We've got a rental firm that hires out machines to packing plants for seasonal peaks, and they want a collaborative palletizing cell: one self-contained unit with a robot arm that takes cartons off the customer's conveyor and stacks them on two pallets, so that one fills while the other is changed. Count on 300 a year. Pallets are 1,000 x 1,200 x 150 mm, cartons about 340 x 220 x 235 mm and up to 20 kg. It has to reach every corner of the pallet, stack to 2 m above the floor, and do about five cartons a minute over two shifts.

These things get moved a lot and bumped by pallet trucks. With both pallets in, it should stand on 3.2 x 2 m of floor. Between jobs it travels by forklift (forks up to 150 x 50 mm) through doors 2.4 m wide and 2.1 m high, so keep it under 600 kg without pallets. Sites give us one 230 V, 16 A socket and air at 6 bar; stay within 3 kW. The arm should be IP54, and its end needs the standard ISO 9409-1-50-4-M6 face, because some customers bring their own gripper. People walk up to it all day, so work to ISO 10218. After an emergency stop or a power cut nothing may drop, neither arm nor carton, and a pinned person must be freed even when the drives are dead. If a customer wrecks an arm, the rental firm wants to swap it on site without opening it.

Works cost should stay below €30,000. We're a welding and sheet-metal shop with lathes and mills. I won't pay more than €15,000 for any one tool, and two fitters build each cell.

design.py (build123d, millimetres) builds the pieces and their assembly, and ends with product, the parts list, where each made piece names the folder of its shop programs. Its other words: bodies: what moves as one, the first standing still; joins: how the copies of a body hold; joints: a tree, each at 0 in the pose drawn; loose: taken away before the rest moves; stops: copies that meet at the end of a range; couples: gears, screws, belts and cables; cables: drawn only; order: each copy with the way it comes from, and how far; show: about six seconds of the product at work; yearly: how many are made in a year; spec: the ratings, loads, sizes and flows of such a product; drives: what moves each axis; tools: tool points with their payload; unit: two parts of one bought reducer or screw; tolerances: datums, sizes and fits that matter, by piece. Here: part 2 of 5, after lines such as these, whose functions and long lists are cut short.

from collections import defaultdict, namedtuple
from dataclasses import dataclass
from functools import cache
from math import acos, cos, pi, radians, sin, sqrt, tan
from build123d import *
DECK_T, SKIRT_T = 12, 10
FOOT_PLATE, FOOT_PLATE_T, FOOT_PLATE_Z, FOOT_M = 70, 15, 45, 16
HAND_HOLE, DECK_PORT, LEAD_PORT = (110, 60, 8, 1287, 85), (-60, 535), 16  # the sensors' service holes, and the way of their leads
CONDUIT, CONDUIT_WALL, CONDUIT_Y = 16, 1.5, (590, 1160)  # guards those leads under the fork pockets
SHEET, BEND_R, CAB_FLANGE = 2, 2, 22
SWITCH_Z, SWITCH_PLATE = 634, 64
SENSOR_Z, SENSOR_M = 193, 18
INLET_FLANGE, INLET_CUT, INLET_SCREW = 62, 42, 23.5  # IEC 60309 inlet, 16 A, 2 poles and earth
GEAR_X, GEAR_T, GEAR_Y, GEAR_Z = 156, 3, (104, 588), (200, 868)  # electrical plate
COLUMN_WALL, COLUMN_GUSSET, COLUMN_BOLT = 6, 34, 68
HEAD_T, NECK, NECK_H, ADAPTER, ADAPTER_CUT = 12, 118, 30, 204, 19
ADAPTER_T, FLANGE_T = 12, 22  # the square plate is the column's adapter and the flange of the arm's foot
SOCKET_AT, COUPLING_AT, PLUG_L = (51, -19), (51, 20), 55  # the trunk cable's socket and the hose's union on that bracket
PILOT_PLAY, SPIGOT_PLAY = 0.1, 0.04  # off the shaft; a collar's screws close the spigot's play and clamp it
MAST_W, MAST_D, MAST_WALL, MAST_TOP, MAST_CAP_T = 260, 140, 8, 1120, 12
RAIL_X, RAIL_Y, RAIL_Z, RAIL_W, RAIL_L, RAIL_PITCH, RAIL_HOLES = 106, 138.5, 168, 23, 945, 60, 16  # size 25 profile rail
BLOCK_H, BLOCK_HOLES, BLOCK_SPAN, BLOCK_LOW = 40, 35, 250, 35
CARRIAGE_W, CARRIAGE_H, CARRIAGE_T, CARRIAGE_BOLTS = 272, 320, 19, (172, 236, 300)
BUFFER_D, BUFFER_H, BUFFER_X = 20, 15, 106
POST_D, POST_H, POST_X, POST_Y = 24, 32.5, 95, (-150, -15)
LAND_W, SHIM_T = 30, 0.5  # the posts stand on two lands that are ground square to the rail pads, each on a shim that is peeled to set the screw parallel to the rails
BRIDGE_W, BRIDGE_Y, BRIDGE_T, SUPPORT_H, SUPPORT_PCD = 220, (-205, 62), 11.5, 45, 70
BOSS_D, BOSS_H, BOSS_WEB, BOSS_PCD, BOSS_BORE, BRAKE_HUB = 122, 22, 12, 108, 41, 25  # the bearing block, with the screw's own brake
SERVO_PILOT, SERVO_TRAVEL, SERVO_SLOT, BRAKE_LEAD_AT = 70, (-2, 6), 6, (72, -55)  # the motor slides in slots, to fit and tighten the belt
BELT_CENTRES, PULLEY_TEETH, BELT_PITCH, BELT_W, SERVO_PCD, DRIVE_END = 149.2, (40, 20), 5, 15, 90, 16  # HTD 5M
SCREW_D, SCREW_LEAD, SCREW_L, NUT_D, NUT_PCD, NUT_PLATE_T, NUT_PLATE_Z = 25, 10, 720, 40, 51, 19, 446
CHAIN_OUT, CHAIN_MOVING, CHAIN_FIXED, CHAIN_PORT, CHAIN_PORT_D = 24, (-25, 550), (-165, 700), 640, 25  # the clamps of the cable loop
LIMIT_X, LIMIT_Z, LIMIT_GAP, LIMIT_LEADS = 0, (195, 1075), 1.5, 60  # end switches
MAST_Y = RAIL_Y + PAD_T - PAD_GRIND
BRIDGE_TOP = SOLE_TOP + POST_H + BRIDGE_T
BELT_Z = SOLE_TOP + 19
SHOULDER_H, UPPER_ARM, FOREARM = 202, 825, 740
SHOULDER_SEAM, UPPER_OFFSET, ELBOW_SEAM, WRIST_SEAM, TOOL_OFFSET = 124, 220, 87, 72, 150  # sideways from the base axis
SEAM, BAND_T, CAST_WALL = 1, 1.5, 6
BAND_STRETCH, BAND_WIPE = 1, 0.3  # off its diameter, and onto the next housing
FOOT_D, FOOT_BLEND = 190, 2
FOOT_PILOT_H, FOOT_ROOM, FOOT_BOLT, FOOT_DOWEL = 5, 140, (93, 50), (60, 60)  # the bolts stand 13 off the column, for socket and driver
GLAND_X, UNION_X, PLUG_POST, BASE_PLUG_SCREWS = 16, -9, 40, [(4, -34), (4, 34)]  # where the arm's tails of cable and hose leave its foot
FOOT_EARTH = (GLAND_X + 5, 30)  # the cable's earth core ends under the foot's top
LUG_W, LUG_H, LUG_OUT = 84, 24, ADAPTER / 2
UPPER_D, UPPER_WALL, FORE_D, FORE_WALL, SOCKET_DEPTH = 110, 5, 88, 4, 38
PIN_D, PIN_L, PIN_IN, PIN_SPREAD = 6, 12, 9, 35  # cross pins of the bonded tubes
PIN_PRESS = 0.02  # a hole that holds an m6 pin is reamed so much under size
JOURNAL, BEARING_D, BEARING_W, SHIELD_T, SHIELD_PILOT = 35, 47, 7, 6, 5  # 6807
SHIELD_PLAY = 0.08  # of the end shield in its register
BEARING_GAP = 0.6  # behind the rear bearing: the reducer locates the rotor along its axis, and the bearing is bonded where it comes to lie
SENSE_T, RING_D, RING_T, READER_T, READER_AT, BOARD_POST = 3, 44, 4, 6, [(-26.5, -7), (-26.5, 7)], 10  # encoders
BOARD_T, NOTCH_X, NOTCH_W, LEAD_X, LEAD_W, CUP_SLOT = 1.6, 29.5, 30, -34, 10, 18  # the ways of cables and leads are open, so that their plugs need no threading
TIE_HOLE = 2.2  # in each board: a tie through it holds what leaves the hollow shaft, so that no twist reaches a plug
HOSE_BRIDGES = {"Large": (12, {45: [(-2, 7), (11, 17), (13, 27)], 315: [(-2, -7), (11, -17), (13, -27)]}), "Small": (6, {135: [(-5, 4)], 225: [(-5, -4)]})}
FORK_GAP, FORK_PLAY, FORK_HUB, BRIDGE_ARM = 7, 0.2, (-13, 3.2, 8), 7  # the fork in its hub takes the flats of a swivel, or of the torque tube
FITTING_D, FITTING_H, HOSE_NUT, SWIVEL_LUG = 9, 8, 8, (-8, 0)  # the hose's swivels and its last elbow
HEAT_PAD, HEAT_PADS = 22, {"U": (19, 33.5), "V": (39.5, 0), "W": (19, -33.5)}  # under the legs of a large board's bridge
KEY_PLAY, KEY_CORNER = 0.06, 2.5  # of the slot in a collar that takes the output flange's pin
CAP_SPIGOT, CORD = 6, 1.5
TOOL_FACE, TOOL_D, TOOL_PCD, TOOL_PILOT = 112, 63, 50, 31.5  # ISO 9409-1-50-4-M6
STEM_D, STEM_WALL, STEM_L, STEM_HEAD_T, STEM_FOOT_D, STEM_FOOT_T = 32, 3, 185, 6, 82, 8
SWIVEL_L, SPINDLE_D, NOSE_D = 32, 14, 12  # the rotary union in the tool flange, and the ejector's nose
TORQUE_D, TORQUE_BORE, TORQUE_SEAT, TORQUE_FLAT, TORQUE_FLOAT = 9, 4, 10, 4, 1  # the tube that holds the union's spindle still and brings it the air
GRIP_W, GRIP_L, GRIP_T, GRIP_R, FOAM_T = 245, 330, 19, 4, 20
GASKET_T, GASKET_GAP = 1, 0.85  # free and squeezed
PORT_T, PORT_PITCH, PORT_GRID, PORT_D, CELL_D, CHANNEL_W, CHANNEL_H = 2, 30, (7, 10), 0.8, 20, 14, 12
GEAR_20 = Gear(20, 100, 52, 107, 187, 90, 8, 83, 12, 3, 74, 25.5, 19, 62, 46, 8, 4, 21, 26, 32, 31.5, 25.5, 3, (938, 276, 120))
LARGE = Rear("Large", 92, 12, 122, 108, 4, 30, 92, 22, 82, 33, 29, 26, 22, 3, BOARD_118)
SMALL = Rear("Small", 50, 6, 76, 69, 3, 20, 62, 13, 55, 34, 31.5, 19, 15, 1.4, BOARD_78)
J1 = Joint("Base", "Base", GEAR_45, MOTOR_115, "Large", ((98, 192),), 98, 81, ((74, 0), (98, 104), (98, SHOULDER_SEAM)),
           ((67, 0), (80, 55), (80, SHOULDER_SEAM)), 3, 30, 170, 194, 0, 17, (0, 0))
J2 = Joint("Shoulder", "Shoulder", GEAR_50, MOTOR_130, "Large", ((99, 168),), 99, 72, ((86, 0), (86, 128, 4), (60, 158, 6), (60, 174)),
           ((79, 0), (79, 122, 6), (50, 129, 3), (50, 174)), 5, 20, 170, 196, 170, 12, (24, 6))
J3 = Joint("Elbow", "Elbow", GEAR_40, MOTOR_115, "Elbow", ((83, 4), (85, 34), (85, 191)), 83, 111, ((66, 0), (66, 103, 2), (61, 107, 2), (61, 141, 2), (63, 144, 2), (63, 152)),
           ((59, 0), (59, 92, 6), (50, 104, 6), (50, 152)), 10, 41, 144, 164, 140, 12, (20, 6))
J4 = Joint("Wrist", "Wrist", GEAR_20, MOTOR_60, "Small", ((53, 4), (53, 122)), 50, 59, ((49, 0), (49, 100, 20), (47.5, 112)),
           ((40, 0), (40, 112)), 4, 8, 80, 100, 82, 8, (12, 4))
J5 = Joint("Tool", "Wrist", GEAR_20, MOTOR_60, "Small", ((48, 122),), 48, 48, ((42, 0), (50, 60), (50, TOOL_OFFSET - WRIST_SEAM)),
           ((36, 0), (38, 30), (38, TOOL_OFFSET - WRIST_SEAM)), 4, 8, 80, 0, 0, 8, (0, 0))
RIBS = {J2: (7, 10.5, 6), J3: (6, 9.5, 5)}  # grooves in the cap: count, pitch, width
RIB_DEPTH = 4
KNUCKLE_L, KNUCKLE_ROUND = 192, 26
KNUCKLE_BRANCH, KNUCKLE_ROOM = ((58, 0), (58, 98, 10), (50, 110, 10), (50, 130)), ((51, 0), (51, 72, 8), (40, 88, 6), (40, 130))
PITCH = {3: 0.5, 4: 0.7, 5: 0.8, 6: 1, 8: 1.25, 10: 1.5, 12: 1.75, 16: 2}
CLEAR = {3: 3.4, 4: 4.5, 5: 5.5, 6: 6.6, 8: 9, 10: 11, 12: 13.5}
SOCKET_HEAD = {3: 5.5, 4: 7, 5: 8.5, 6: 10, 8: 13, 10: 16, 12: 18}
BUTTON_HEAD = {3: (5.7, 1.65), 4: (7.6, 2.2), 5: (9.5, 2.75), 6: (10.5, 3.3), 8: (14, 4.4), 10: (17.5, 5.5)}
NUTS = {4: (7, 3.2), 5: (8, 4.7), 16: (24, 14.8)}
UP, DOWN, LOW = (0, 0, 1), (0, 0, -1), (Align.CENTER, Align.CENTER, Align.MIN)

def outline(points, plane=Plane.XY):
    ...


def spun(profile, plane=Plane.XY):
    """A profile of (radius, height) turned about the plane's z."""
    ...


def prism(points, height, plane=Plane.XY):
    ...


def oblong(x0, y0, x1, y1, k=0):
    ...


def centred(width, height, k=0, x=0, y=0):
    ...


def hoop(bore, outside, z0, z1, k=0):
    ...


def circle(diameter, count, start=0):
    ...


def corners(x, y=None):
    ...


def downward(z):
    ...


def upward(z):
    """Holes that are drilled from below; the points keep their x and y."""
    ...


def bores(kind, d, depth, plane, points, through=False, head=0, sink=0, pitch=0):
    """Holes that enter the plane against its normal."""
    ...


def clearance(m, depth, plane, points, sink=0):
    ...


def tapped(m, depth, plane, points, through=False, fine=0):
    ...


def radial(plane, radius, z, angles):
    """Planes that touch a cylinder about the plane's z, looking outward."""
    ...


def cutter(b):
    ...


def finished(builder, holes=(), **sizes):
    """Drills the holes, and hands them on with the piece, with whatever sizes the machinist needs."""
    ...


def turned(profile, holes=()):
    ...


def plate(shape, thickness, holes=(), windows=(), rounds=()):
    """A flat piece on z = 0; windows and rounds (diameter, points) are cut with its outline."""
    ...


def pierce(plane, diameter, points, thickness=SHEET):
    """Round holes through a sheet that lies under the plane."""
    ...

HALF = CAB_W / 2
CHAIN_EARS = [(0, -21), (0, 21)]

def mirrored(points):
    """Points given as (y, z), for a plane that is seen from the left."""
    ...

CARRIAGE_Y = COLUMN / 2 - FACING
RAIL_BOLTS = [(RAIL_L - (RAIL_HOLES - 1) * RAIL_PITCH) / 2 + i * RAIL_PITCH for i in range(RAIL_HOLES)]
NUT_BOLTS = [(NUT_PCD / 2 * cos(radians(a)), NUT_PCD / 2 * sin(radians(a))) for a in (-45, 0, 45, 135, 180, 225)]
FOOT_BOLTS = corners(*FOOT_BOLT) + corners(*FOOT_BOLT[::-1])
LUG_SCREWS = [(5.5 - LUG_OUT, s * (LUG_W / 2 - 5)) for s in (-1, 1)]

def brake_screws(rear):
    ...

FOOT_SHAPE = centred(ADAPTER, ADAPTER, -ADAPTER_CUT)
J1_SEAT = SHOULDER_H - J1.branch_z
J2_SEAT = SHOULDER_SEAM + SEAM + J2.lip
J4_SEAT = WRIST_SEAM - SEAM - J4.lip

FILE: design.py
def branch_plane(z, x=0):
    return Plane((x, 0, z), x_dir=UP, z_dir=(1, 0, 0))


# Each joint's frame, as it lies in the piece that its output flange plugs into
COLLARS = {J1: downward(J1_SEAT), J2: branch_plane(J1.branch_z, J2_SEAT), J3: upward(-SEAM - J3.lip), J4: branch_plane(J5.branch_z, TOOL_OFFSET - J4_SEAT)}
CARRIES = {J1: J2, J5: J4}  # housings whose branch is such a collar
TUBES = {J2: (UPPER_D, 180), J3: (UPPER_D, 180), J4: (FORE_D, 0)}  # the others take a tube: its diameter, and the side of the pins


def capped(points):
    """A profile of (radius, height), closed to its axis."""
    return [(0, points[0][1]), *points, (0, points[-1][1])]


def band_start(j):
    return j.back + j.disc / 2 - 1.12 * j.radial[1] - 1.5


def collar_bore(j):
    """The seat for a joint's output flange, with its lead-in."""
    r, mouth = j.spigot / 2, -j.lip - SEAM
    return [(r, j.back), (r, mouth - 0.8), (r + 0.8, mouth)]


def collar_holes(j):
    count, m = j.radial
    planes = radial(COLLARS[j], j.collar / 2 - BAND_T, j.back + j.disc / 2, [360 * (i + 0.5) / count for i in range(count)])
    return [b for p in planes for b in bores("drill", CLEAR[m], (j.collar - j.spigot) / 2 - BAND_T, p, [(0, 0)], True, round(2.24 * m + 0.8, 1))]


def key_z(j):
    """The middle of the output flange's rim, where its pin stands."""
    return (j.back + 3 - j.gear.out) / 2


def key_slot(j):
    """How far the pin stands out of the rim, and the end, half width and floor of its slot in the collar."""
    out = j.radial[1] / 2
    return out, j.spigot / 2 + out + KEY_CORNER, (PIN_D + KEY_PLAY) / 2, key_z(j) - PIN_D / 2 - 0.5


def cut_collar(j):
    _, end, half, floor = key_slot(j)
    add(spun(capped(collar_bore(j)), COLLARS[j]), mode=Mode.SUBTRACT)
    add(spun(hoop(j.collar - 2 * BAND_T, j.collar + 4, band_start(j), 0), COLLARS[j]), mode=Mode.SUBTRACT)
    add(prism(oblong(j.spigot / 2 - 6, -half, end, half, KEY_CORNER), -j.lip - floor, COLLARS[j].offset(floor)), mode=Mode.SUBTRACT)


def socket_bore(tube, end):
    """The seat of a link tube, with a bond line of 0.1."""
    r = tube / 2 - 0.4
    return [(r, end - SOCKET_DEPTH), (r, end - 0.6), (r + 0.6, end)]


def socket_pins(z, branch, tube, side):
    end = branch[-1][1]
    radius = max(r for r, x, *_ in branch if x > end - PIN_IN - PIN_D)
    planes = radial(branch_plane(z), radius + 0.5, end - PIN_IN, (side - PIN_SPREAD, side + PIN_SPREAD))
    return [b for p in planes for b in bores("ream", PIN_D - PIN_PRESS, radius - tube / 2 + 1.5, p, [(0, 0)], True)]


def blended(barrel, branch, blend):
    """A barrel with its branch, and the fillet where they meet."""
    with BuildPart() as skin:
        add(barrel)
        add(branch)
        fillet(skin.edges().filter_by(GeomType.BSPLINE), blend)
    return skin.part


@cache
def housing_skin(j):
    return blended(spun(capped([(j.mouth_r, -j.lip), *[(r, z, 30) for r, z in j.barrel[:-1]], j.barrel[-1]])), spun(capped(j.branch), branch_plane(j.branch_z)), j.blend)


def cup_radius(j):
    return max(j.motor.od / 2 + 8, j.rear.shield / 2 + 1)


@cache
def housing_room(j):
    """What the core leaves free: the room under the cap, the ring round the stator's cup, and the branch."""
    g, cup, wall, rim = j.gear, cup_radius(j), j.radius - CAST_WALL + (j.rear is SMALL), j.cap_z - 2 * CAP_SPIGOT
    floor = [(cup, j.cup_end), (cup, g.depth + 10, 5), (wall, g.depth + 10, 5)] if j.rear is LARGE else [(wall, j.cup_end, 3)]
    bosses = [(0, -40), (j.mouth_r, -40), (j.mouth_r, 3.5 * g.screw + 2), (g.body / 2 + 7, 3.5 * g.screw + 10, 3), (g.body / 2 + 7, g.depth + 2), (cup, g.depth + 10, 3), (cup, j.cup_end), (0, j.cup_end)]
    with BuildPart() as room:
        add(spun(capped(j.branch_room), branch_plane(j.branch_z)))
        add(spun(bosses), mode=Mode.SUBTRACT)
        add(spun([(0, j.cup_end), *floor, (wall, rim - 4, 3), (j.cap_bore / 2 - 2, rim), (0, rim)]))
    return room.part


def drive_bore(j):
    """From the mouth inward: room for the reducer's flange, its seat, the stator's seat, the windings, the end shield's register."""
    g, m = j.gear, j.motor
    r, stator, lip = g.body / 2, m.od / 2 + 0.03, j.cup_end - j.rear.lip
    return [(g.od / 2 + 0.5, -j.lip), (g.od / 2 + 0.5, 0), (r + 0.6, 0), (r, 0.6), (r, g.depth + 1), (stator + 0.6, g.depth + 1), (stator, g.depth + 1.6), (stator, j.stack_end),
            (m.od / 2 - m.rim, j.stack_end), (m.od / 2 - m.rim, lip), (j.rear.pilot / 2, lip), (j.rear.pilot / 2, j.cup_end)]


def cap_seat(j):
    r = j.cap_bore / 2
    return [(r, j.cap_z - 2 * CAP_SPIGOT - 4), (r, j.cap_z - 0.8), (r + 0.8, j.cap_z)]


def cap_screws(j):
    return circle(j.radius + j.cap_bore / 2, 4, 45)


def lead_exit(j):
    return Plane((cup_radius(j), -10, j.stack_end + j.rear.lead + 0.8), x_dir=UP, z_dir=(1, 0, 0))


def shield_screws(rear):
    return circle(rear.pcd, 4, 20 if rear is LARGE else 45)


def make_housing(j):
    g, m = j.gear, j.rear.screw
    holes = tapped(g.screw, 2.5 * g.screw, upward(0), circle(g.pcd, g.count)) + tapped(m, 8.5 if j.rear is LARGE else 7, downward(j.cup_end), shield_screws(j.rear))
    holes += tapped(m, 2 * m + 1, downward(j.cap_z), cap_screws(j))
    holes += bores("drill", 7 if j.rear is LARGE else 4, cup_radius(j) - j.motor.od / 2 + j.motor.rim + 3.5, lead_exit(j), [(0, 0)], True)  # for the motor's leads
    with BuildPart() as housing:
        add(housing_skin(j))
        add(housing_room(j), mode=Mode.SUBTRACT)
        add(spun(capped(drive_bore(j))), mode=Mode.SUBTRACT)
        add(spun(capped(cap_seat(j))), mode=Mode.SUBTRACT)
        if j in CARRIES:
            cut_collar(CARRIES[j])
            holes += collar_holes(CARRIES[j])
        else:
            add(spun(capped(socket_bore(TUBES[j][0], j.branch[-1][1])), branch_plane(j.branch_z)), mode=Mode.SUBTRACT)
            holes += socket_pins(j.branch_z, j.branch, *TUBES[j])
        return finished(housing, holes)


@cache
def knuckle_skin():
    r = J3.collar / 2
    return blended(spun([(0, 0), (r, 0), (r, KNUCKLE_L - 5, KNUCKLE_ROUND), (0, KNUCKLE_L)]), spun(capped(KNUCKLE_BRANCH), branch_plane(ELBOW_SEAM)), 8)


@cache
def knuckle_room():
    r, neck, end = J3.collar / 2 - CAST_WALL, J3.spigot / 2 - 4, KNUCKLE_L - CAST_WALL
    with BuildPart() as room:
        add(spun([(0, 0), (neck, 0), (neck, 24, 3), (r, 34, 6), (r, end - 5, KNUCKLE_ROUND - CAST_WALL), (0, end)]))
        add(spun(capped(KNUCKLE_ROOM), branch_plane(ELBOW_SEAM)))
    return room.part


def make_forearm_elbow():
    with BuildPart() as elbow:
        add(knuckle_skin())
        add(knuckle_room(), mode=Mode.SUBTRACT)
        cut_collar(J3)
        add(spun(capped(socket_bore(FORE_D, KNUCKLE_BRANCH[-1][1])), branch_plane(ELBOW_SEAM)), mode=Mode.SUBTRACT)
        return finished(elbow, collar_holes(J3) + socket_pins(ELBOW_SEAM, KNUCKLE_BRANCH, FORE_D, 0))


def link_tube(d, wall, start, end, side):
    """Along z, from the first joint's axis."""
    r, seat, bore, long = d / 2, d / 2 - 0.5, d / 2 - wall, SOCKET_DEPTH + 0.5
    profile = [(bore, start), (seat, start, -0.6), (seat, start + long), (r, start + long + 0.5), (r, end - long - 0.5), (seat, end - long), (seat, end, -0.6), (bore, end)]
    planes = [p for z in (start + SOCKET_DEPTH - PIN_IN, end - SOCKET_DEPTH + PIN_IN) for p in radial(Plane.XY, seat, z, (side - PIN_SPREAD, side + PIN_SPREAD))]
    return turned(profile, [b for p in planes for b in bores("ream", PIN_D - PIN_PRESS, wall, p, [(0, 0)], True)])


def make_upper_arm_tube():
    return link_tube(UPPER_D, UPPER_WALL, J2.branch[-1][1] - SOCKET_DEPTH, UPPER_ARM - J3.branch[-1][1] + SOCKET_DEPTH, 180)


def make_forearm_tube():
    return link_tube(FORE_D, FORE_WALL, KNUCKLE_BRANCH[-1][1] - SOCKET_DEPTH, FOREARM - J4.branch[-1][1] + SOCKET_DEPTH, 0)


FOOT_CEILING = J1_SEAT + J1.back
EARTH_STUD = tapped(5, 9, radial(Plane.XY, FOOT_D / 2, FLANGE_T + 10, [180])[0], [(0, 0)])  # a spare earthing point, for the site's bonding lead


def output_holes(j, z=0):
    return clearance(j.gear.out_screw, j.disc, upward(z + j.back), circle(j.gear.out_pcd, j.gear.out_count, 180 / j.gear.out_count))


def make_arm_foot():  # it is the base's output flange: the reducer is bolted to its top from inside
    g, r, lip, rim, bore = J1.gear, FOOT_D / 2, J1.collar / 2, 0.65 * ADAPTER, (LARGE.tube - 1) / 2
    top, band, face = J1_SEAT - J1.lip - SEAM, J1_SEAT + band_start(J1), J1_SEAT - g.out
    waist = [(r, FLANGE_T, FOOT_BLEND), (r, band - 14), (lip, band - 3)]
    profile = [(FOOT_ROOM / 2, 0, -0.8), (rim, 0), (rim, FLANGE_T), *waist, (lip, band), (lip - BAND_T, band), (lip - BAND_T, top, -0.4),
               (g.body / 2 + 1, top, -0.5), (g.body / 2 + 1, face + 3), (g.ring / 2 + 0.02, face + 3, -0.5), (g.ring / 2 + 0.02, face), (bore, face, -0.3), (bore, FOOT_CEILING, -0.8), (FOOT_ROOM / 2, FOOT_CEILING, 2)]
    holes = tapped(8, 16, upward(0), FOOT_BOLTS) + bores("ream", 8, 11, upward(0), [FOOT_DOWEL]) + tapped(4, 10, upward(FOOT_CEILING), [*BASE_PLUG_SCREWS, FOOT_EARTH])
    with BuildPart() as foot:
        revolve(outline(profile, Plane.XZ), Axis.Z)
        extrude(outline(FOOT_SHAPE), top, dir=UP, mode=Mode.INTERSECT)
        return finished(foot, holes + output_holes(J1, J1_SEAT) + EARTH_STUD + tapped(3, 8, downward(FLANGE_T), LUG_SCREWS), profile=profile, waist=waist)


LUG_HOLES = clearance(3, LUG_H, downward(LUG_H), LUG_SCREWS, LUG_H - 6)


def make_earth_cover():
    with BuildPart() as cover:
        extrude(outline(oblong(-LUG_OUT, -LUG_W / 2, -60, LUG_W / 2, 3)), LUG_H)
        fillet(cover.edges().group_by(Axis.Z)[-1], 2)
        extrude(outline(oblong(1.5 - LUG_OUT, -22, -60, 22, 2)), LUG_H - 3, mode=Mode.SUBTRACT)
        Cylinder(FOOT_D / 2 + 0.4, 3 * LUG_H, mode=Mode.SUBTRACT)
        Cone(FOOT_D / 2 + 0.4 + FOOT_BLEND, FOOT_D / 2 + 0.4, FOOT_BLEND, align=LOW, mode=Mode.SUBTRACT)
        return finished(cover, LUG_HOLES)


def cap_holes(j):
    return clearance(j.rear.screw, j.cap_h, downward(j.cap_h), cap_screws(j), j.cap_h - j.rear.screw - 1)


def cap_ring_d(j):
    """The bottom of the O-ring's groove: it is squeezed by a fifth."""
    return j.cap_bore - 1.6 * CORD


def make_cap(j):
    r, h, spigot, groove = j.radius, j.cap_h, j.cap_bore / 2 - 0.05, cap_ring_d(j) / 2
    large, inner = j.rear is LARGE, j.cap_bore / 2 - 3.5
    floor = h - (RIB_DEPTH + 4 if j in RIBS else 5 if large else 3)
    edge = [(r, h - 9, 5), (r - 7, h, 5)] if j in RIBS else [(r, h, 8 if large else 3.5)]
    profile = [(0, floor), (inner, floor, 2), (inner, -CAP_SPIGOT), (spigot, -CAP_SPIGOT, -0.5), (spigot, -4), (groove, -4), (groove, -2), (spigot, -2), (spigot, 0), (r, 0, -0.4), *edge, (0, h)]
    count, pitch, width = RIBS.get(j, (0, 0, 0))
    grooves = [width / 2 + i * pitch for i in range(count)]
    with BuildPart() as cap:
        revolve(outline(profile, Plane.XZ), Axis.Z)
        if grooves:
            with Locations(*[(x, 0, h) for x in grooves]):
                Box(width, 2 * r, 2 * RIB_DEPTH, mode=Mode.SUBTRACT)
        return finished(cap, cap_holes(j), profile=profile, grooves=grooves)


def key_hole(j):
    rim = radial(Plane.XY, (j.spigot - SPIGOT_PLAY) / 2, key_z(j), [0])[0]
    return bores("ream", PIN_D - PIN_PRESS, PIN_L - key_slot(j)[0], rim, [(0, 0)])


def make_output_flange(j):
    g, (count, m), r, bore = j.gear, j.radial, (j.spigot - SPIGOT_PLAY) / 2, (j.rear.tube - 1) / 2
    profile = [(bore, j.back, -0.8), (r, j.back, -0.5), (r, 3 - g.out, -0.5), (g.ring / 2 + 0.02, 3 - g.out, -0.5), (g.ring / 2 + 0.02, -g.out), (bore, -g.out, -0.3)]
    planes = radial(Plane.XY, r, j.back + j.disc / 2, [360 * (i + 0.5) / count for i in range(count)])
    return turned(profile, output_holes(j) + key_hole(j) + [b for p in planes for b in tapped(m, 3 * m, p, [(0, 0)])])


TOOL_Z = J5.branch_z - TOOL_FACE
TOOL_BOLTS, TOOL_PIN = circle(TOOL_PCD, 4, 45), [(TOOL_PCD / 2, 0)]
TOOL_HOLES = clearance(4, J5.back + J5.disc - TOOL_Z, upward(TOOL_Z), circle(GEAR_20.out_pcd, 8, 22.5), J5.back - TOOL_Z)
SWIVEL_SCREW = tapped(4, (TOOL_D - TOOL_PILOT) / 2, radial(Plane.XY, TOOL_D / 2, TOOL_Z + 9, [90])[0], [(0, 0)], True)  # holds the rotary union


def make_tool_flange():
    g, top, bore = GEAR_20, -J5.lip - SEAM, (SMALL.tube - 1) / 2
    profile = [(TOOL_PILOT / 2, TOOL_Z, -0.5), (TOOL_D / 2, TOOL_Z, -0.5), (TOOL_D / 2, -50), (37, -50, -1.5), (38.5, -38), (44, -33, 2), (44, top, -0.5), (g.body / 2 + 1, top), (g.body / 2 + 1, 3 - g.out),
               (g.ring / 2 + 0.02, 3 - g.out, -0.5), (g.ring / 2 + 0.02, -g.out), (bore, -g.out, -0.3), (bore, J5.back), (TOOL_PILOT / 2, J5.back)]
    return turned(profile, TOOL_HOLES + tapped(6, 12, upward(TOOL_Z), TOOL_BOLTS) + bores("ream", 6, 7, upward(TOOL_Z), TOOL_PIN) + SWIVEL_SCREW)


def ring_seat(j):
    return (j.rear.tube - 2) / 2 + 0.02


def make_output_shaft(j):  # hollow: it carries the cables, and the output encoder's ring pressed against a shoulder
    bore, r, seat, ring = j.rear.tube_bore / 2, j.rear.tube / 2, (j.rear.tube - 1) / 2 - 0.02, ring_seat(j)
    front, rear, shoulder = -j.gear.out, j.sense_z - 2, j.tube_end - RING_T
    return turned([(bore, j.back, -0.6), (seat, j.back, -0.3), (seat, front), (r, front), (r, rear), (seat, rear), (seat, shoulder), (ring, shoulder), (ring, j.tube_end, -0.3), (bore, j.tube_end, -0.5)])


def rotor_holes(j):
    g = j.gear
    seat = j.stack_end + 2 if j.rear is LARGE else g.stub_end + 4
    return clearance(g.stub_screw, seat - g.stub_end, upward(g.stub_end), circle(g.stub_pcd, 6)), seat


def make_rotor_shaft(j):
    g, (holes, seat), r, bore = j.gear, rotor_holes(j), j.motor.bore / 2 - 0.02, j.rear.bore / 2
    nose, shoulder, end, journal = g.stub_end - 3, j.cup_end - SHIELD_PILOT, j.sense_z - READER_T + RING_T, JOURNAL / 2 + 0.005
    outside = [(r + 3, nose, -0.5), (r + 3, j.stack_z), (r, j.stack_z)]
    if j.rear is LARGE:
        outside += [(r, seat, -0.5), (JOURNAL / 2 + 2, seat), (JOURNAL / 2 + 2, shoulder)]
        inside = [(bore, g.stub_end)]
    else:
        outside += [(r, shoulder)]
        inside = [(bore, seat), (g.bore / 2 - 0.5, seat), (g.bore / 2 - 0.5, g.stub_end)]
    profile = [(g.stub / 2 + 0.01, nose, -0.4), *outside, (journal, shoulder), (journal, end, -0.4), (bore, end), *inside, (g.stub / 2 + 0.01, g.stub_end, 0.6)]
    flats = j.cup_end + SHIELD_T
    with BuildPart() as shaft:
        revolve(outline(profile, Plane.XZ), Axis.Z)
        with Locations(*[(0, s * (j.rear.flats / 2 + 5), flats) for s in (-1, 1)]):  # they drive the brake's hub
            Box(JOURNAL, 10, end, align=LOW, mode=Mode.SUBTRACT)
        return finished(shaft, holes, profile=profile, flats=(flats, end), journal=[(journal, shoulder), (journal, end)])


CUP_H = SHIELD_T + LARGE.post
CUP_HOLES = clearance(LARGE.screw, CUP_H, downward(CUP_H), shield_screws(LARGE), 18)


def make_end_shield(rear):
    seat, pilot, step, r = BEARING_D / 2 + 0.011, rear.pilot / 2 - SHIELD_PLAY / 2, BEARING_W - SHIELD_PILOT + BEARING_GAP, rear.shield / 2
    floor, cup, inner = downward(SHIELD_T), rear is LARGE, rear.brake / 2 + 1
    rim = [(r, CUP_H, -0.5), (inner, CUP_H, -0.5), (inner, SHIELD_T)] if cup else [(r, SHIELD_T, -0.5)]
    profile = [(seat, -SHIELD_PILOT, -0.3), (pilot, -SHIELD_PILOT, -0.4), (pilot, 0), (r, 0), *rim, (seat - 1.5, SHIELD_T), (seat - 1.5, step), (seat, step)]
    holes = CUP_HOLES + tapped(rear.screw, 8, downward(CUP_H), circle(rear.pcd, 4, 45)) if cup else clearance(rear.screw, SHIELD_T, floor, shield_screws(rear))
    with BuildPart() as shield:
        revolve(outline(profile, Plane.XZ), Axis.Z)
        if cup:
            with Locations((-rear.pcd / 2, 0, CUP_H)):  # for the leads of brake and encoder
                Box(r - inner + 6, LEAD_W, 2 * CUP_SLOT, mode=Mode.SUBTRACT)
        return finished(shield, holes + tapped(rear.screw, SHIELD_T + SHIELD_PILOT * cup, upward(-SHIELD_PILOT) if cup else floor, brake_screws(rear), True), profile=profile)


def round_plate(diameter, thickness, rounds, notched):
    """notched: on +x, where the cables pass, and on -x for the leads."""
    with BuildPart() as disc:
        with BuildSketch():
            Circle(diameter / 2)
            if notched:
                add(outline(oblong(NOTCH_X, -NOTCH_W / 2, diameter, NOTCH_W / 2, 2)), mode=Mode.SUBTRACT)
                add(outline(oblong(-diameter, -LEAD_W / 2, LEAD_X, LEAD_W / 2, 2)), mode=Mode.SUBTRACT)
            for d, points in rounds:
                with Locations(*points):
                    Circle(d / 2, mode=Mode.SUBTRACT)
        extrude(amount=thickness)
        return finished(disc, thickness=thickness)


def bush_d(rear):
    return rear.tube + 3 if rear is SMALL else 30


def make_encoder_plate(rear):
    rounds = [(CLEAR[rear.screw], circle(rear.pcd, 4, 45)), (CLEAR[3], READER_AT), (bush_d(rear), [(0, 0)])]
    return round_plate(max(rear.shield, rear.board.d), SENSE_T, rounds, rear.board.notched)


def make_support_bush(rear):  # steadies the output shaft's far end; its barb snaps behind the plate
    bore, r = (rear.tube - 1) / 2 + 0.05, bush_d(rear) / 2
    return turned([(bore, -1.5), (r - 0.2, -1.5), (r + 0.3, -0.6), (r + 0.3, -0.2), (r, -0.2), (r, SENSE_T), (r + 0.3, SENSE_T), (r + 2, SENSE_T), (r + 2, SENSE_T + 1), (bore, SENSE_T + 1)])


def make_drive_board(rear):
    rounds = [(3.2 if rear is SMALL else 4.3, circle(rear.pcd, 4, 45)), (rear.board.hole, [(0, 0)]), (TIE_HOLE, [rear.board.tie])]
    return round_plate(rear.board.d, BOARD_T, rounds, rear.board.notched)


def bridge_feet(rear):
    return [circle(rear.pcd, 1, angle)[0] for angle in HOSE_BRIDGES[rear.name][1]]


def bridge_top(j):
    return j.board_z + BOARD_T + HOSE_BRIDGES[j.rear.name][0] + SHEET

def make_hose_bridge(rear):
    (heel, tip, half), feet, gap = FORK_HUB, bridge_feet(rear), FORK_GAP + FORK_PLAY
    with BuildPart() as bridge:
        with BuildSketch():
            add(outline(oblong(heel, -half, tip, half, 2)))
            for line, foot in zip(HOSE_BRIDGES[rear.name][1].values(), feet):
                for a, b in zip(line, [*line[1:], foot]):
                    SlotCenterPoint((Vector(a) + Vector(b)) / 2, b, BRIDGE_ARM)
            add(outline(oblong(-TORQUE_D / 2 - 0.3, -gap / 2, 2 * tip, gap / 2, 1)), mode=Mode.SUBTRACT)
            with Locations(*feet):
                Circle(rear.screw + 1)
                Circle(CLEAR[rear.screw] / 2, mode=Mode.SUBTRACT)
        extrude(amount=SHEET, dir=UP)
        return finished(bridge, tapped(3, SHEET, downward(SHEET), [SWIVEL_LUG], True), thickness=SHEET)


TORQUE_Z = J5.back - 0.3 - TORQUE_SEAT
TORQUE_L = bridge_top(J5) + TORQUE_FLOAT - TORQUE_Z


def make_torque_tube():  # flats at both ends key it to the spindle and to the bridge
    with BuildPart() as tube:
        revolve(outline(hoop(TORQUE_BORE, TORQUE_D, 0, TORQUE_L), Plane.XZ), Axis.Z)
        with Locations(*[(0, s * (FORK_GAP + TORQUE_D) / 2, z) for s in (-1, 1) for z in (0, TORQUE_L - TORQUE_FLAT)]):
            Box(TORQUE_D, TORQUE_D, TORQUE_FLAT, align=LOW, mode=Mode.SUBTRACT)
        return finished(tube, tapped(5, 8, downward(TORQUE_L), [(0, 0)]))


def make_seam_band(j):
    """Drawn slack; stretched into its rebate it lies flush, and its edge wipes on the next housing."""
    d = j.collar - BAND_STRETCH
    with BuildPart() as band:
        revolve(outline(hoop(d - 2 * BAND_T, d, band_start(j), BAND_WIPE - j.lip), Plane.XZ), Axis.Z)
        return finished(band, section={"type": "tube", "d": d, "wall": BAND_T})


def make_connector_plate():
    rounds = [(CABLE_GLAND_D + 0.2, [(GLAND_X, 0)]), (12.5, [(UNION_X, 0)]), (CLEAR[4], BASE_PLUG_SCREWS)]
    return plate(oblong(UNION_X - 12, -40, GLAND_X + 17, 40, 5), SHEET, rounds=rounds)


# ================================================================ gripper; z = 0 on the tool flange
STEM_END = -STEM_L
PORTS = [((i - (PORT_GRID[0] - 1) / 2) * PORT_PITCH, (k - (PORT_GRID[1] - 1) / 2) * PORT_PITCH) for i in range(PORT_GRID[0]) for k in range(PORT_GRID[1])]
GRIP_SCREWS = [(s * (GRIP_W / 2 - 11), y) for s in (-1, 1) for y in range(-150, 151, 75)] + [(x, s * (GRIP_L / 2 - 11)) for s in (-1, 1) for x in (-45, 45)]
GRIP_SHAPE = centred(GRIP_W, GRIP_L, GRIP_R)
CHANNEL_X, CHANNEL_Y = sorted({x for x, _ in PORTS}), PORTS[-1][1]
PORT_HOLES = bores("drill", CLEAR[3], PORT_T, upward(0), GRIP_SCREWS, True, 6.8)
STEM_HOLES = clearance(6, STEM_HEAD_T, upward(-STEM_HEAD_T), TOOL_BOLTS)
STEM_FOOT_HOLES = clearance(6, STEM_FOOT_T, downward(STEM_FOOT_T), TOOL_BOLTS)


def make_stem_head():
    bore, socket, pilot = STEM_D / 2 - STEM_WALL, STEM_D / 2 + 0.1, (TOOL_PILOT - PILOT_PLAY) / 2
    profile = [(socket, -STEM_HEAD_T), (TOOL_D / 2, -STEM_HEAD_T, -0.5), (TOOL_D / 2, 0), (pilot, 0), (pilot, 4, -0.5), (bore, 4, -0.8), (bore, -4), (socket, -4)]
    return turned(profile, STEM_HOLES + bores("ream", 6 - PIN_PRESS, STEM_HEAD_T, upward(-STEM_HEAD_T), TOOL_PIN, True))


def make_stem_tube():
    exhaust = [b for z in (70, 90) for b in bores("drill", 8, STEM_WALL + 1, radial(Plane.XY, STEM_D / 2, STEM_END + z, [70])[0], [(0, 0)], True)]
    return turned(hoop(STEM_D - 2 * STEM_WALL, STEM_D, STEM_END + 4, -4), exhaust)


def make_stem_foot():
    bore, socket = STEM_D / 2 - STEM_WALL, STEM_D / 2 + 0.1
    return turned([(bore, 0), (STEM_FOOT_D / 2, 0), (STEM_FOOT_D / 2, STEM_FOOT_T, 3), (socket, STEM_FOOT_T), (socket, 4), (bore, 4)], STEM_FOOT_HOLES)


def channels():
    """The vacuum passages: one along each row of ports, and one across."""
    with BuildSketch() as passages:
        with Locations(*[(x, 0) for x in CHANNEL_X]):
            SlotCenterToCenter(2 * CHANNEL_Y, CHANNEL_W, rotation=90)
        SlotCenterToCenter(2 * CHANNEL_X[-1], CHANNEL_W)
    return passages.sketch


def make_vacuum_body():
    holes = tapped(3, 9, upward(0), GRIP_SCREWS) + tapped(6, 12, downward(GRIP_T), TOOL_BOLTS) + bores("ream", NOSE_D, GRIP_T - CHANNEL_H, downward(GRIP_T), [(0, 0)], True, NOSE_D + 1.6)
    passages = channels()
    with BuildPart() as body:
        extrude(outline(GRIP_SHAPE), GRIP_T)
        chamfer(body.edges().group_by(Axis.Z)[-1], 1)
        extrude(passages, CHANNEL_H, mode=Mode.SUBTRACT)
        return finished(body, holes)


def make_gasket():
    passages = channels()
    with BuildPart() as gasket:
        extrude(outline(GRIP_SHAPE), GASKET_T)
        extrude(passages, GASKET_T, mode=Mode.SUBTRACT)
        pierce(downward(GASKET_T), CLEAR[3], GRIP_SCREWS, GASKET_T)
        return finished(gasket, thickness=GASKET_T)


def make_port_plate():  # its calibrated holes throttle the cells that no carton covers
    return plate(GRIP_SHAPE, PORT_T, PORT_HOLES + bores("drill", PORT_D, PORT_T, upward(0), PORTS, True))


def make_foam_pad():  # it comes off with the port plate, whose screws are reached through it
    return plate(GRIP_SHAPE, FOAM_T, bores("drill", 8, FOAM_T, upward(0), GRIP_SCREWS, True), rounds=[(CELL_D, PORTS)])


# ================================================================ bought parts, modelled to their outer sizes
def hexagon(across, z0, z1):
    return prism(circle(across / cos(pi / 6), 6), z1 - z0, downward(z0))


def block(width, length, z0, z1, k=0, x=0, y=0):
    return prism(centred(width, length, k, x, y), z1 - z0, downward(z0))


def rod(d, z0, z1, x=0, y=0):
    return Solid.make_cylinder(d / 2, z1 - z0, Plane((x, y, z0)))


def rods(d, z0, z1, points):
    return [rod(d, z0, z1, x, y) for x, y in points]


def shaped(solids, less=(), more=()):
    with BuildPart() as part:
        add(solids)
        if less:
            add(less, mode=Mode.SUBTRACT)
        if more:
            add(more)
    return part.part


def thread(male, d, a, b, pitch=None):
    return {"male": male, "d": d, "pitch": pitch or PITCH[d], "from": list(a), "to": list(b)}


def threads(male, d, points, z0, z1, pitch=None):
    return [thread(male, d, (x, y, z0), (x, y, z1), pitch) for x, y in points]


def make_screw(standard, m, length):
    r, tip = m / 2, [(0, -length), (m / 2, -length, -0.1 * m)]
    if standard == "ISO4762":
        head, top = [(r, 0), (SOCKET_HEAD[m] / 2, 0), (SOCKET_HEAD[m] / 2, m, -0.1 * m)], m
    elif standard == "ISO7380":
        d, top = BUTTON_HEAD[m]
        head = [(r, 0), (d / 2, 0), (d / 2, 0.15 * top), (0.4 * d, 0.65 * top), (0.23 * d, top)]
    else:
        head, top = [(r, -0.62 * m), (1.12 * m, 0)], 0
    return shaped([spun([*tip, *head, (0, top)])], [hexagon((0.8 if standard == "ISO4762" else 0.62) * m, top - 0.4 * m, top)])


def make_nut(m):
    return shaped([hexagon(NUTS[m][0], 0, NUTS[m][1])], [rod(m, 0, 20)])


def make_clinch_nut():
    return shaped([rod(7.9, 0, 2), rod(5.4, -0.9, 0)], [rod(4, -1, 2)])


def make_dowel(d, length):
    return shaped([spun([(0, 0), (d / 2, 0, -0.4), (d / 2, length, -0.4), (0, length)])])


def standoff_floor(length):
    return max(length - 7, 1.2)


def make_standoff(m, length, stud):
    return shaped([hexagon(SOCKET_HEAD[m], 0, length), rod(m, -stud, 0)], [rod(m, standoff_floor(length), length)])


def make_plate_spacer():
    return shaped([hexagon(10, 0, HALF - SHEET - GEAR_X - GEAR_T)], [rod(6, 0, 20)])


def make_o_ring(bore):
    with BuildPart() as ring:
        Torus((bore + CORD) / 2, CORD / 2)
    return ring.part


def tooth_radius(g):
    return g.size * 1.27


def make_reducer_case(g):
    r, ring, teeth, bore = g.body / 2, g.ring / 2 + 0.45, tooth_radius(g) + 0.3, g.stub / 2 + 0.45
    profile = [(ring, 4 - g.out), (r, 4 - g.out, -0.8), (r, -g.flange), (g.od / 2, -g.flange, -0.5), (g.od / 2, 0), (r - 0.02, 0), (r - 0.02, g.depth, -0.8), (bore, g.depth),
               (bore, g.depth - 4), (teeth, g.depth - 4), (teeth, 0.5 * g.depth), (teeth + 3, 0.5 * g.depth), (teeth + 3, -2), (ring, -2)]
    return shaped([spun(profile)], rods(CLEAR[g.screw], -g.flange, 0, circle(g.pcd, g.count)))


def output_threads(g):
    return circle(g.out_pcd, g.out_count, 180 / g.out_count), -g.out, 1.75 * g.out_screw - g.out


def make_reducer_output(g):
    """The inner ring of the crossed roller bearing, with the flexspline's cup."""
    bore, teeth, (points, z0, z1) = g.shaft / 2 + 0.45, tooth_radius(g), output_threads(g)
    profile = [(bore, -g.out), (g.ring / 2, -g.out, -0.5), (g.ring / 2, -2.3), (teeth, -2.3), (teeth, g.depth - 5), (teeth - 1.2, g.depth - 5), (teeth - 1.2, -2.3), (bore, -2.3)]
    return shaped([spun(profile)], rods(g.out_screw, z0, z1, points))


def make_reducer_input(g):
    """The hollow input shaft, with the wave generator."""
    r, cam, face = g.shaft / 2, tooth_radius(g) - 1.5, 0.5 * g.depth
    profile = [(g.bore / 2, 1 - g.out), (r, 1 - g.out), (r, face), (cam, face), (cam, g.depth - 5), (g.stub / 2, g.depth - 5), (g.stub / 2, g.stub_end, -0.8), (g.bore / 2, g.stub_end)]
    return shaped([spun(profile)], rods(g.stub_screw, g.stub_end - 9, g.stub_end, circle(g.stub_pcd, 6)))


def winding_bars(m):
    middle = (m.gap + m.od) / 2 - m.rim
    return rods(0.55 * pi * middle / m.slots, 0, m.stack, circle(middle, m.slots))


def make_stator(m):
    return shaped([spun(hoop(m.gap, m.od, 0, m.stack))], winding_bars(m))


def make_windings(m):
    return shaped([spun(hoop(m.gap + 1, m.od - 2 * m.rim - 1.5, z, z + m.overhang, 0.8)) for z in (-m.overhang, m.stack)] + winding_bars(m))


def make_rotor(m):
    return shaped([spun(hoop(m.bore, m.gap - 1.2, 0, m.stack))])


def make_bearing_ring(inner):
    return shaped([spun(hoop(JOURNAL, JOURNAL + 3.6, 0, BEARING_W, -0.3) if inner else hoop(JOURNAL + 3.9, BEARING_D, 0, BEARING_W, -0.3))])


def keyed_bore(rear, z0, z1, play=0.06):
    return rod(JOURNAL + play, z0, z1) & block(50, rear.flats + 0.06, z0, z1)


def keyed_hub(z0, z1):
    return [rod(DRIVE_END + 0.02, z0, z1), block(5.3, 5, z0, z1, 0, DRIVE_END / 2 - 0.35)]


def brake_holes(rear):
    return clearance(rear.screw, rear.brake_h, downward(rear.brake_h), brake_screws(rear), rear.screw + 0.5)


def make_brake_body(rear):
    r, disc, h = rear.brake / 2, rear.brake_pcd / 2 - rear.screw, rear.brake_h
    return shaped([spun([(20.5, 0), (r, 0), (r, h, -0.8), (20.5, h), (20.5, 5.2), (disc, 5.2), (disc, 2), (20.5, 2)])], [cutter(b) for b in brake_holes(rear)])


def make_brake_disc(rear):
    top = rear.post - READER_T
    return shaped([rod(40, 0, top), rod(rear.brake_pcd - 2 * rear.screw - 1, 2.1, 5.1)], [keyed_bore(rear, 0, top)])


def make_screw_brake_disc():
    return shaped([rod(40, 0, BRAKE_HUB), rod(LARGE.brake_pcd - 2 * LARGE.screw - 1, 2.1, 5.1)], keyed_hub(0, BRAKE_HUB))


def make_motor_ring(rear):  # a puller grips it under its rim
    return shaped([rod(RING_D, 0, RING_T)], [keyed_bore(rear, 0, RING_T, -0.02)])


def make_output_ring(rear):  # with two M3 holes to pull it off
    return shaped([spun(hoop(rear.tube - 2, RING_D, 0, RING_T))], rods(3, 0, RING_T, circle(RING_D - 10, 2)))


def make_heat_pad():
    return shaped([block(HEAT_PAD, HEAT_PAD, 0, BOARD_POST)])


READER_HOLES = clearance(3, READER_T, downward(READER_T), READER_AT, 3.2)


def make_reader(threaded):
    return shaped([block(8, 24, 0, READER_T, 1, READER_AT[0][0])], rods(3, 0, READER_T, READER_AT) if threaded else [cutter(b) for b in READER_HOLES])


SWIVEL_Z = J5.back - SWIVEL_L - TOOL_Z
EJECTOR_TOP, NOSE_GROOVE = STEM_L + SWIVEL_Z, NOSE_D - 1.6 * CORD


def make_ejector():
    """z = 0 on the vacuum body. It hangs from the rotary union on its supply pipe, and its nose plugs into the gripper."""
    nose, groove = NOSE_D / 2 - 0.05, NOSE_GROOVE / 2
    outside = [(nose, -6.5, -0.5), (nose, -4.8), (groove, -4.8), (groove, -2.6), (nose, -2.6), (nose, 0.5), (9, 0.5), (9, 95), (5, 95), (5, EJECTOR_TOP + 8)]
    return shaped([spun(capped(outside))], [rod(7, -6.5, 60), rod(6, 94, EJECTOR_TOP + 8)])


def make_swivel_body():
    return shaped([spun(capped([(TOOL_PILOT / 2 - 0.03, 0), (TOOL_PILOT / 2 - 0.03, SWIVEL_L, -0.5)]))], [rod(10, 0, 10), rod(SPINDLE_D + 0.1, 11.9, SWIVEL_L), rod(SPINDLE_D + 4.1, 13.9, 18.1)])


def make_swivel_spindle():
    top, bore = SWIVEL_L - 0.3, TORQUE_D + 0.1
    floor = top - TORQUE_SEAT
    keyed = rod(bore, floor, top) & block(bore, FORK_GAP + 0.1, floor, top)
    return shaped([rod(SPINDLE_D, 12, top), rod(SPINDLE_D + 4, 14, 18)], [rod(TORQUE_BORE, 12, top), keyed, rod(bore, floor + TORQUE_FLAT - 0.3, top)])


def rail_section(play=0):
    x = RAIL_W / 2 + play
    half = [(x, 0), (x, 6), (x - 3.2, 9), (x - 3.2, 13), (x, 16), (x, 20), (x - 2, 22 + play)]
    return half + mirrored(half)[::-1]


RAIL_HOLE_LIST = clearance(6, 22, downward(22), [(0, z) for z in RAIL_BOLTS], 9)


def make_rail():
    return shaped([prism(rail_section(), -RAIL_L, Plane.XZ)], [cutter(b) for b in RAIL_HOLE_LIST])


def make_guide_block():
    return shaped([block(48, 58, 5.5, BLOCK_H), block(46, 84, 6, BLOCK_H - 1.5)], [prism(rail_section(0.04), -100, Plane.XZ.offset(50)), *rods(6, BLOCK_H - 8, BLOCK_H, corners(BLOCK_HOLES / 2))])


def keyway(z):
    return Solid.make_box(5, 5, 16, Plane((DRIVE_END / 2 - 3, -2.5, z - 8)))


def make_key():
    return shaped([keyway(0)])


BRAKE_KEY_Z = -BOSS_WEB - BRAKE_HUB / 2


def make_ball_screw():
    """z = 0 on the bearing block."""
    z = BELT_Z - BRIDGE_TOP - BOSS_H
    return shaped([rod(SCREW_D, SUPPORT_H, SUPPORT_H + SCREW_L), rod(20, -BOSS_WEB, SUPPORT_H), rod(DRIVE_END, z - 10, -BOSS_WEB)], [keyway(z), keyway(BRAKE_KEY_Z)])


NUT_HOLES = clearance(6, 12, upward(-12), NUT_BOLTS)


def make_ball_nut():
    return shaped([rod(62, -12, 0) & block(70, 48, -12, 0), rod(NUT_D, 0, 73)], [rod(SCREW_D, -12, 73), *[cutter(b) for b in NUT_HOLES]])


SUPPORT_HOLES = clearance(6, 15, downward(15), circle(SUPPORT_PCD, 4, 45))


def make_support_case():
    return shaped([block(68, 68, 0, 15, -5), rod(57, 0, SUPPORT_H - 1)], [rod(30.4, 0, SUPPORT_H), rod(40.2, 7.9, 36.1), *[cutter(b) for b in SUPPORT_HOLES]])


def make_support_race():
    return shaped([rod(30, -1, SUPPORT_H), rod(40, 8, 36), rod(35, -12, -1)], [rod(20, -12, SUPPORT_H)])


SERVO_HOLES = bores("drill", 6.6, 8, downward(8), circle(SERVO_PCD, 4, 45), True)


def make_servo_case():
    solids = [block(80, 80, 0, 8, 4), block(80, 80, 8, 135, -24), rod(72, 135, 168), rod(SERVO_PILOT, -3, 0), block(36, 14, 95, 130, 2, 0, -46)]
    return shaped(solids, [rod(DRIVE_END + 0.2, -3, 20), rod(44.6, 19.8, 95.2), *[cutter(b) for b in SERVO_HOLES]])


def make_servo_rotor():
    return shaped([rod(DRIVE_END, -35, 20), rod(44, 20, 95)], [keyway(BELT_Z - BRIDGE_TOP)])


def pulley_radius(teeth):
    return teeth * BELT_PITCH / (2 * pi) - 0.57


def make_pulley(teeth):
    r, w = pulley_radius(teeth), BELT_W / 2 + 1
    gaps = rods(3.2, -w, w, circle(2 * r - 1, teeth))
    return shaped([rod(2 * r, -w, w), rod(2 * r + 7, -w - 1.5, -w), rod(2 * r + 7, w, w + 1.5)], [*gaps, *keyed_hub(-10, 10), Solid.make_cylinder(2, r + 1, Plane.XZ)])


def make_belt():
    def loop(grow):
        a, b = (pulley_radius(t) + grow for t in PULLEY_TEETH)
        s = (a - b) / BELT_CENTRES
        c = sqrt(1 - s * s)
        p, q, u, v = (a * c, -a * s), (-a * c, -a * s), (-b * c, -BELT_CENTRES - b * s), (b * c, -BELT_CENTRES - b * s)
        return Face(Wire([Edge.make_three_point_arc(p, (0, a), q), Edge.make_line(q, u), Edge.make_three_point_arc(u, (0, -BELT_CENTRES - b), v), Edge.make_line(v, p)]))

    with BuildPart() as belt:
        extrude(loop(1.75) - loop(0), BELT_W / 2, both=True)
    return belt.part


def make_buffer():
    return shaped([spun([(0, -10), (3, -10), (3, 0), (BUFFER_D / 2, 0), (BUFFER_D / 2, BUFFER_H, 1.5), (0, BUFFER_H)])])


def make_end_switch():
    return shaped([rod(12, -14, MAST_Y - CARRIAGE_Y - CARRIAGE_T - LIMIT_GAP), hexagon(17, 0, 4)])


CHAIN_HOLES = clearance(5, 4, downward(4), CHAIN_EARS)


def make_chain_bracket():
    eye = Solid.make_cylinder(10, 20, Plane((0, -10, CHAIN_OUT), z_dir=(0, 1, 0)))
    return shaped([block(25, 54, 0, 4, 3), block(25, 16, 4, CHAIN_OUT + 13)], [eye, *[cutter(b) for b in CHAIN_HOLES]])


def make_earth_lug():
    barrel = Solid.make_cylinder(2.3, 7, Plane((0, 7, 2.3), z_dir=(0, 1, 0)))
    return shaped([rod(8, 0, 0.8), block(4, 9, 0, 0.8, 0, 0, 4.5), barrel], [rod(4.3, 0, 0.8)])


def make_lock_washer():
    return shaped([spun(hoop(4.1, 7.6, 0, 0.9))])


def make_earth_stud():
    return shaped([rod(6.5, -0.04, 0.8), rod(4, 0.8, 10)])  # its foot with the collar of the weld


def make_post_shim():
    return shaped([spun(hoop(CLEAR[8], POST_D, 0, SHIM_T))])


def make_washer():
    return shaped([spun(hoop(5.3, 10, 0, 1))])


# hole, panel, bore, lip
GROMMETS = {"Mast grommet": (LEAD_PORT, MAST_WALL, 12, 1.5), "Deck grommet": (LEAD_PORT, DECK_T, 12, 1.5), "Column grommet": (CHAIN_PORT_D, COLUMN_WALL, 21, 1.5)}


def make_grommet(name):
    hole, panel, bore, lip = GROMMETS[name]
    return shaped([rod(hole, 0, panel), rod(hole + 2 * lip, -lip, 0), rod(hole + 2 * lip, panel, panel + lip)], [rod(bore, -lip, panel + lip)])


def make_conduit_bush():
    plug = CONDUIT - 2 * CONDUIT_WALL + 0.06
    return shaped([block(plug, plug, -10, 0, CONDUIT_WALL / 2), block(CONDUIT, CONDUIT, 0, 2, 1.5 * CONDUIT_WALL)], [rod(10, -10, 2)])


HOSE_SIDE, HOSE_DOWN = FITTING_D / 2 + 0.5 + HOSE_NUT, SHEET + 1 + HOSE_NUT  # where the hose leaves a fitting's union nuts
SWIVEL_HOLES = clearance(3, FITTING_H / 2, downward(FITTING_H / 2), [SWIVEL_LUG])


def fitting_head():
    """It stands on z = 0, with a nipple and its union nut along +x."""
    leg = [(0, 0), (3, 0), (3, HOSE_SIDE - HOSE_NUT), (HOSE_NUT / 2, HOSE_SIDE - HOSE_NUT), (HOSE_NUT / 2, HOSE_SIDE, -0.5), (0, HOSE_SIDE)]
    return [rod(FITTING_D, 0, FITTING_H), spun(leg, branch_plane(FITTING_H / 2))]


def air_way():
    return [rod(3, -HOSE_DOWN, FITTING_H - 2), Solid.make_cylinder(1.4, HOSE_SIDE, branch_plane(FITTING_H / 2))]


def make_hose_elbow():
    return shaped([*fitting_head(), rod(5, -5, 0)], air_way())


def make_hose_swivel():
    neck = rod(FITTING_D, -SHEET - 0.5, 0) & block(FITTING_D, FORK_GAP, -SHEET - 0.5, 0)
    lug = block(12, FORK_GAP, 0, FITTING_H / 2, 1, -6)
    return shaped([*fitting_head(), neck, lug], [*air_way(), rod(4.6, -SHEET - 0.5, 1.6), rod(6.1, -0.1, 1.6), cutter(SWIVEL_HOLES[0])])


def make_hose_swivel_stem():
    return shaped([rod(HOSE_NUT, -HOSE_DOWN, HOSE_NUT - HOSE_DOWN), rod(4.5, -HOSE_DOWN, 1.5), rod(6, 0, 1.5)], air_way()[:1])


def make_set_screw():
    return shaped([spun([(0, -5), (2, -5, -0.45), (2, 0), (0, 0)])], [hexagon(2, -1.95, 0)])


def make_levelling_foot():
    return shaped([spun([(0, 0), (30, 0), (30, 5), (12, 18), (0, 18)]), hexagon(24, 18, 27), rod(FOOT_M, 27, 112)])


def on_barrel(*solids, less=(), d=22):
    """A device for a round panel hole: z = 0 on the panel's face."""
    return shaped([rod(d, -12, 0), *solids], less)


def behind_panel(*solids, d=22):
    return shaped([rod(d + 7, -SHEET - 6, -SHEET), *solids], [rod(d, -12.5, 0)])


def make_base_socket():
    return on_barrel(rod(26, 0, 3), rod(23, 3, 13), rod(21, -26, -12))


def make_arm_plug():
    return shaped([spun([(0, 13), (11.5, 13), (11.5, 4), (13.5, 4), (13.5, 24, -1), (11, 24), (11, PLUG_L, -3), (0, PLUG_L)])])


CABLE_GLAND_D = 20  # entry thread, major diameter
CABLE_GLAND_TL = 9  # length of the entry thread, from the hexagon
CABLE_GLAND_RING = 1  # sealing ring under the hexagon, squeezed
CABLE_GLAND_S = 25  # spanner size of body and dome nut
CABLE_GLAND_H = 27  # height above the panel, tightened
CABLE_GLAND_HEX = 6.5  # top of the body's hexagon above the panel
CABLE_GLAND_NECK = 21.2  # neck inside the dome nut
CABLE_GLAND_SEAL = 17.2  # outside of the seal
CABLE_GLAND_CMAX = 13  # thickest cable
CABLE_GLAND_NS = 26  # spanner size of the locknut
CABLE_GLAND_NT = 6  # thickness of the locknut
CABLE_GLAND_PANEL = 2  # panel between sealing ring and locknut, as drawn


def cable_gland_helper(s, z, h):
    with BuildPart() as hexagon:
        with Locations((0, 0, z)):
            Cylinder(0.578 * s, h, align=(Align.CENTER, Align.CENTER, Align.MIN))
        chamfer(hexagon.faces().sort_by(Axis.Z)[-1].edges(), 0.05 * s)
        with BuildSketch(Plane.XY.offset(z)):
            RegularPolygon(s / 2, 6, major_radius=False)
        extrude(amount=h, mode=Mode.INTERSECT)
    return hexagon.part


def make_cable_gland_body():
    r, top, end = CABLE_GLAND_D / 2, 0.66 * CABLE_GLAND_H, CABLE_GLAND_RING - CABLE_GLAND_TL
    with BuildPart() as body:
        add(cable_gland_helper(CABLE_GLAND_S, CABLE_GLAND_RING, CABLE_GLAND_HEX - CABLE_GLAND_RING))
        with BuildSketch(Plane.XZ):  # entry thread below, neck for the dome nut above
            Polygon((0, end), (r - 0.7, end), (r, end + 0.7), (r, CABLE_GLAND_RING + 0.5), (CABLE_GLAND_NECK / 2, CABLE_GLAND_RING + 0.5), (CABLE_GLAND_NECK / 2, top), (0, top), align=None)
        revolve(axis=Axis.Z)
        with BuildSketch(Plane.XZ):  # cable bore, and the pocket of the seal
            Polygon((0, -CABLE_GLAND_TL - 1), (CABLE_GLAND_CMAX / 2 + 0.4, -CABLE_GLAND_TL - 1), (CABLE_GLAND_CMAX / 2 + 0.4, CABLE_GLAND_HEX), (CABLE_GLAND_SEAL / 2, CABLE_GLAND_HEX), (CABLE_GLAND_SEAL / 2, top + 1), (0, top + 1), align=None)
        revolve(axis=Axis.Z, mode=Mode.SUBTRACT)
    return body.part


def make_cable_gland_seal():
    with BuildPart() as seal:
        with BuildSketch(Plane.XZ):
            Polygon((CABLE_GLAND_CMAX / 2, CABLE_GLAND_HEX), (CABLE_GLAND_SEAL / 2 - 0.05, CABLE_GLAND_HEX), (CABLE_GLAND_SEAL / 2 - 0.05, 0.7 * CABLE_GLAND_H), (CABLE_GLAND_CMAX / 2 + 0.6, 0.93 * CABLE_GLAND_H), (CABLE_GLAND_CMAX / 2, 0.93 * CABLE_GLAND_H), align=None)
        revolve(axis=Axis.Z)
        with BuildSketch():  # the sealing ring under the hexagon
            Circle(CABLE_GLAND_S / 2)
            Circle(CABLE_GLAND_D / 2 + 0.1, mode=Mode.SUBTRACT)
        extrude(amount=CABLE_GLAND_RING)
    return seal.part


def make_cable_gland_dome_nut():
    low, mouth = CABLE_GLAND_HEX + 1, CABLE_GLAND_CMAX / 2 + 0.7
    with BuildPart() as nut:
        add(cable_gland_helper(CABLE_GLAND_S, low, 0.64 * CABLE_GLAND_H - low))
        with BuildSketch(Plane.XZ):  # the rounded dome
            with BuildLine():
                Polyline((0, low), (0.48 * CABLE_GLAND_S, low), (0.48 * CABLE_GLAND_S, 0.7 * CABLE_GLAND_H))
                RadiusArc((0.48 * CABLE_GLAND_S, 0.7 * CABLE_GLAND_H), (mouth + 0.5, CABLE_GLAND_H), -0.42 * CABLE_GLAND_S)
                Polyline((mouth + 0.5, CABLE_GLAND_H), (0, CABLE_GLAND_H), (0, low))
            make_face()
        revolve(axis=Axis.Z)
        with BuildSketch(Plane.XZ):  # thread, then the cone that squeezes the seal
            Polygon((0, low - 1), (CABLE_GLAND_NECK / 2 + 0.05, low - 1), (CABLE_GLAND_NECK / 2 + 0.05, 0.67 * CABLE_GLAND_H), (CABLE_GLAND_SEAL / 2, 0.7 * CABLE_GLAND_H + 0.1), (mouth, 0.93 * CABLE_GLAND_H), (mouth, CABLE_GLAND_H + 1), (0, CABLE_GLAND_H + 1), align=None)
        revolve(axis=Axis.Z, mode=Mode.SUBTRACT)
    return nut.part


def make_cable_gland_locknut():
    with BuildPart() as nut:
        add(cable_gland_helper(CABLE_GLAND_NS, CABLE_GLAND_PANEL, CABLE_GLAND_NT), rotation=(180, 0, 0))
        Cylinder(CABLE_GLAND_D / 2 + 0.05, 4 * CABLE_GLAND_H, mode=Mode.SUBTRACT)
    return nut.part


def make_hose_union():
    return on_barrel(hexagon(14, 0, 4), rod(12, 4, 10), d=12, less=[rod(4, -12, 10)])


def make_line_socket():
    return on_barrel(hexagon(26, 0, 3), rod(23, 3, 16), less=[rod(18, 6, 16)])


def make_button_bezel():
    return on_barrel(spun([(0, 0), (14.5, 0), (14.5, 5, -2), (0, 5)]), less=[rod(17, 2, 5)])


def make_button_lens():
    return shaped([spun([(0, 2), (8.5, 2), (8.5, 6, 1), (0, 6)])])


def make_key_switch():  # its key is kept by the person in charge
    return on_barrel(spun([(0, 0), (14.5, 0), (14.5, 5, -2), (10, 5), (10, 14, -1), (0, 14)]), less=[block(2, 8, 2, 14)])


def make_stop_button():
    return on_barrel(spun([(0, 0), (13, 0), (13, 5), (9, 6), (9, 9), (16, 9), (16, 19, 5), (0, 21)]))


def make_service_socket():
    return on_barrel(block(28, 28, 0, 5, 3), rod(20, 5, 8), less=[block(13, 6, 3, 8)])


def make_contact_block():
    return behind_panel(block(29, 36, -48, -8, 2))


def make_ring_nut(d=22):
    return behind_panel(d=d)


def make_lamp_base():
    return on_barrel(spun([(0, 0), (24, 0), (24, 18, 1), (0, 18)]))


def make_lamp_dome():
    return shaped([spun([(19, 18), (21, 18), (21, 45, 20), (0, 45), (0, 43), (19, 43, 18)])])


def make_switch_plate():
    return on_barrel(block(SWITCH_PLATE, SWITCH_PLATE, 0, 8, 4), less=[rod(8.1, -12, 8), rod(12.2, -4.1, -0.9)])


def make_switch_knob():
    return shaped([spun([(0, 8.1), (26, 8.1), (25, 22, 3), (0, 22)]), block(12, 48, 22, 36, 4), rod(8, -12, 9), rod(12, -4, -1)])


def make_switch_body():
    return behind_panel(block(58, 58, -58, -8, 4))


def make_bay_sensor():
    return shaped([rod(SENSOR_M, -42, 0), rod(SENSOR_M + 2, 0, 1.5)])


def make_pallet_sensor():
    return shaped([rod(SENSOR_M, -42, 0)])


INLET_HOLES = clearance(4, 5, downward(5), corners(INLET_SCREW))


def make_power_inlet():
    """IEC 60309, 16 A: a shroud of 43.5 inside and 37 deep, with its key and earth pin at six o'clock, and the pins on a circle of 17.5."""
    earth, *poles = circle(17.5, 3, -90)
    solids = [block(INLET_FLANGE, INLET_FLANGE, 0, 5, 4), rod(47.5, 5, 42), rod(6, 5, 42, 0, -23.5), rod(INLET_CUT - 2, -20, 0)]
    return shaped(solids, [rod(43.5, 5, 42), *[cutter(b) for b in INLET_HOLES]], [rod(7, 5, 42, *earth), *rods(5, 5, 41, poles)])
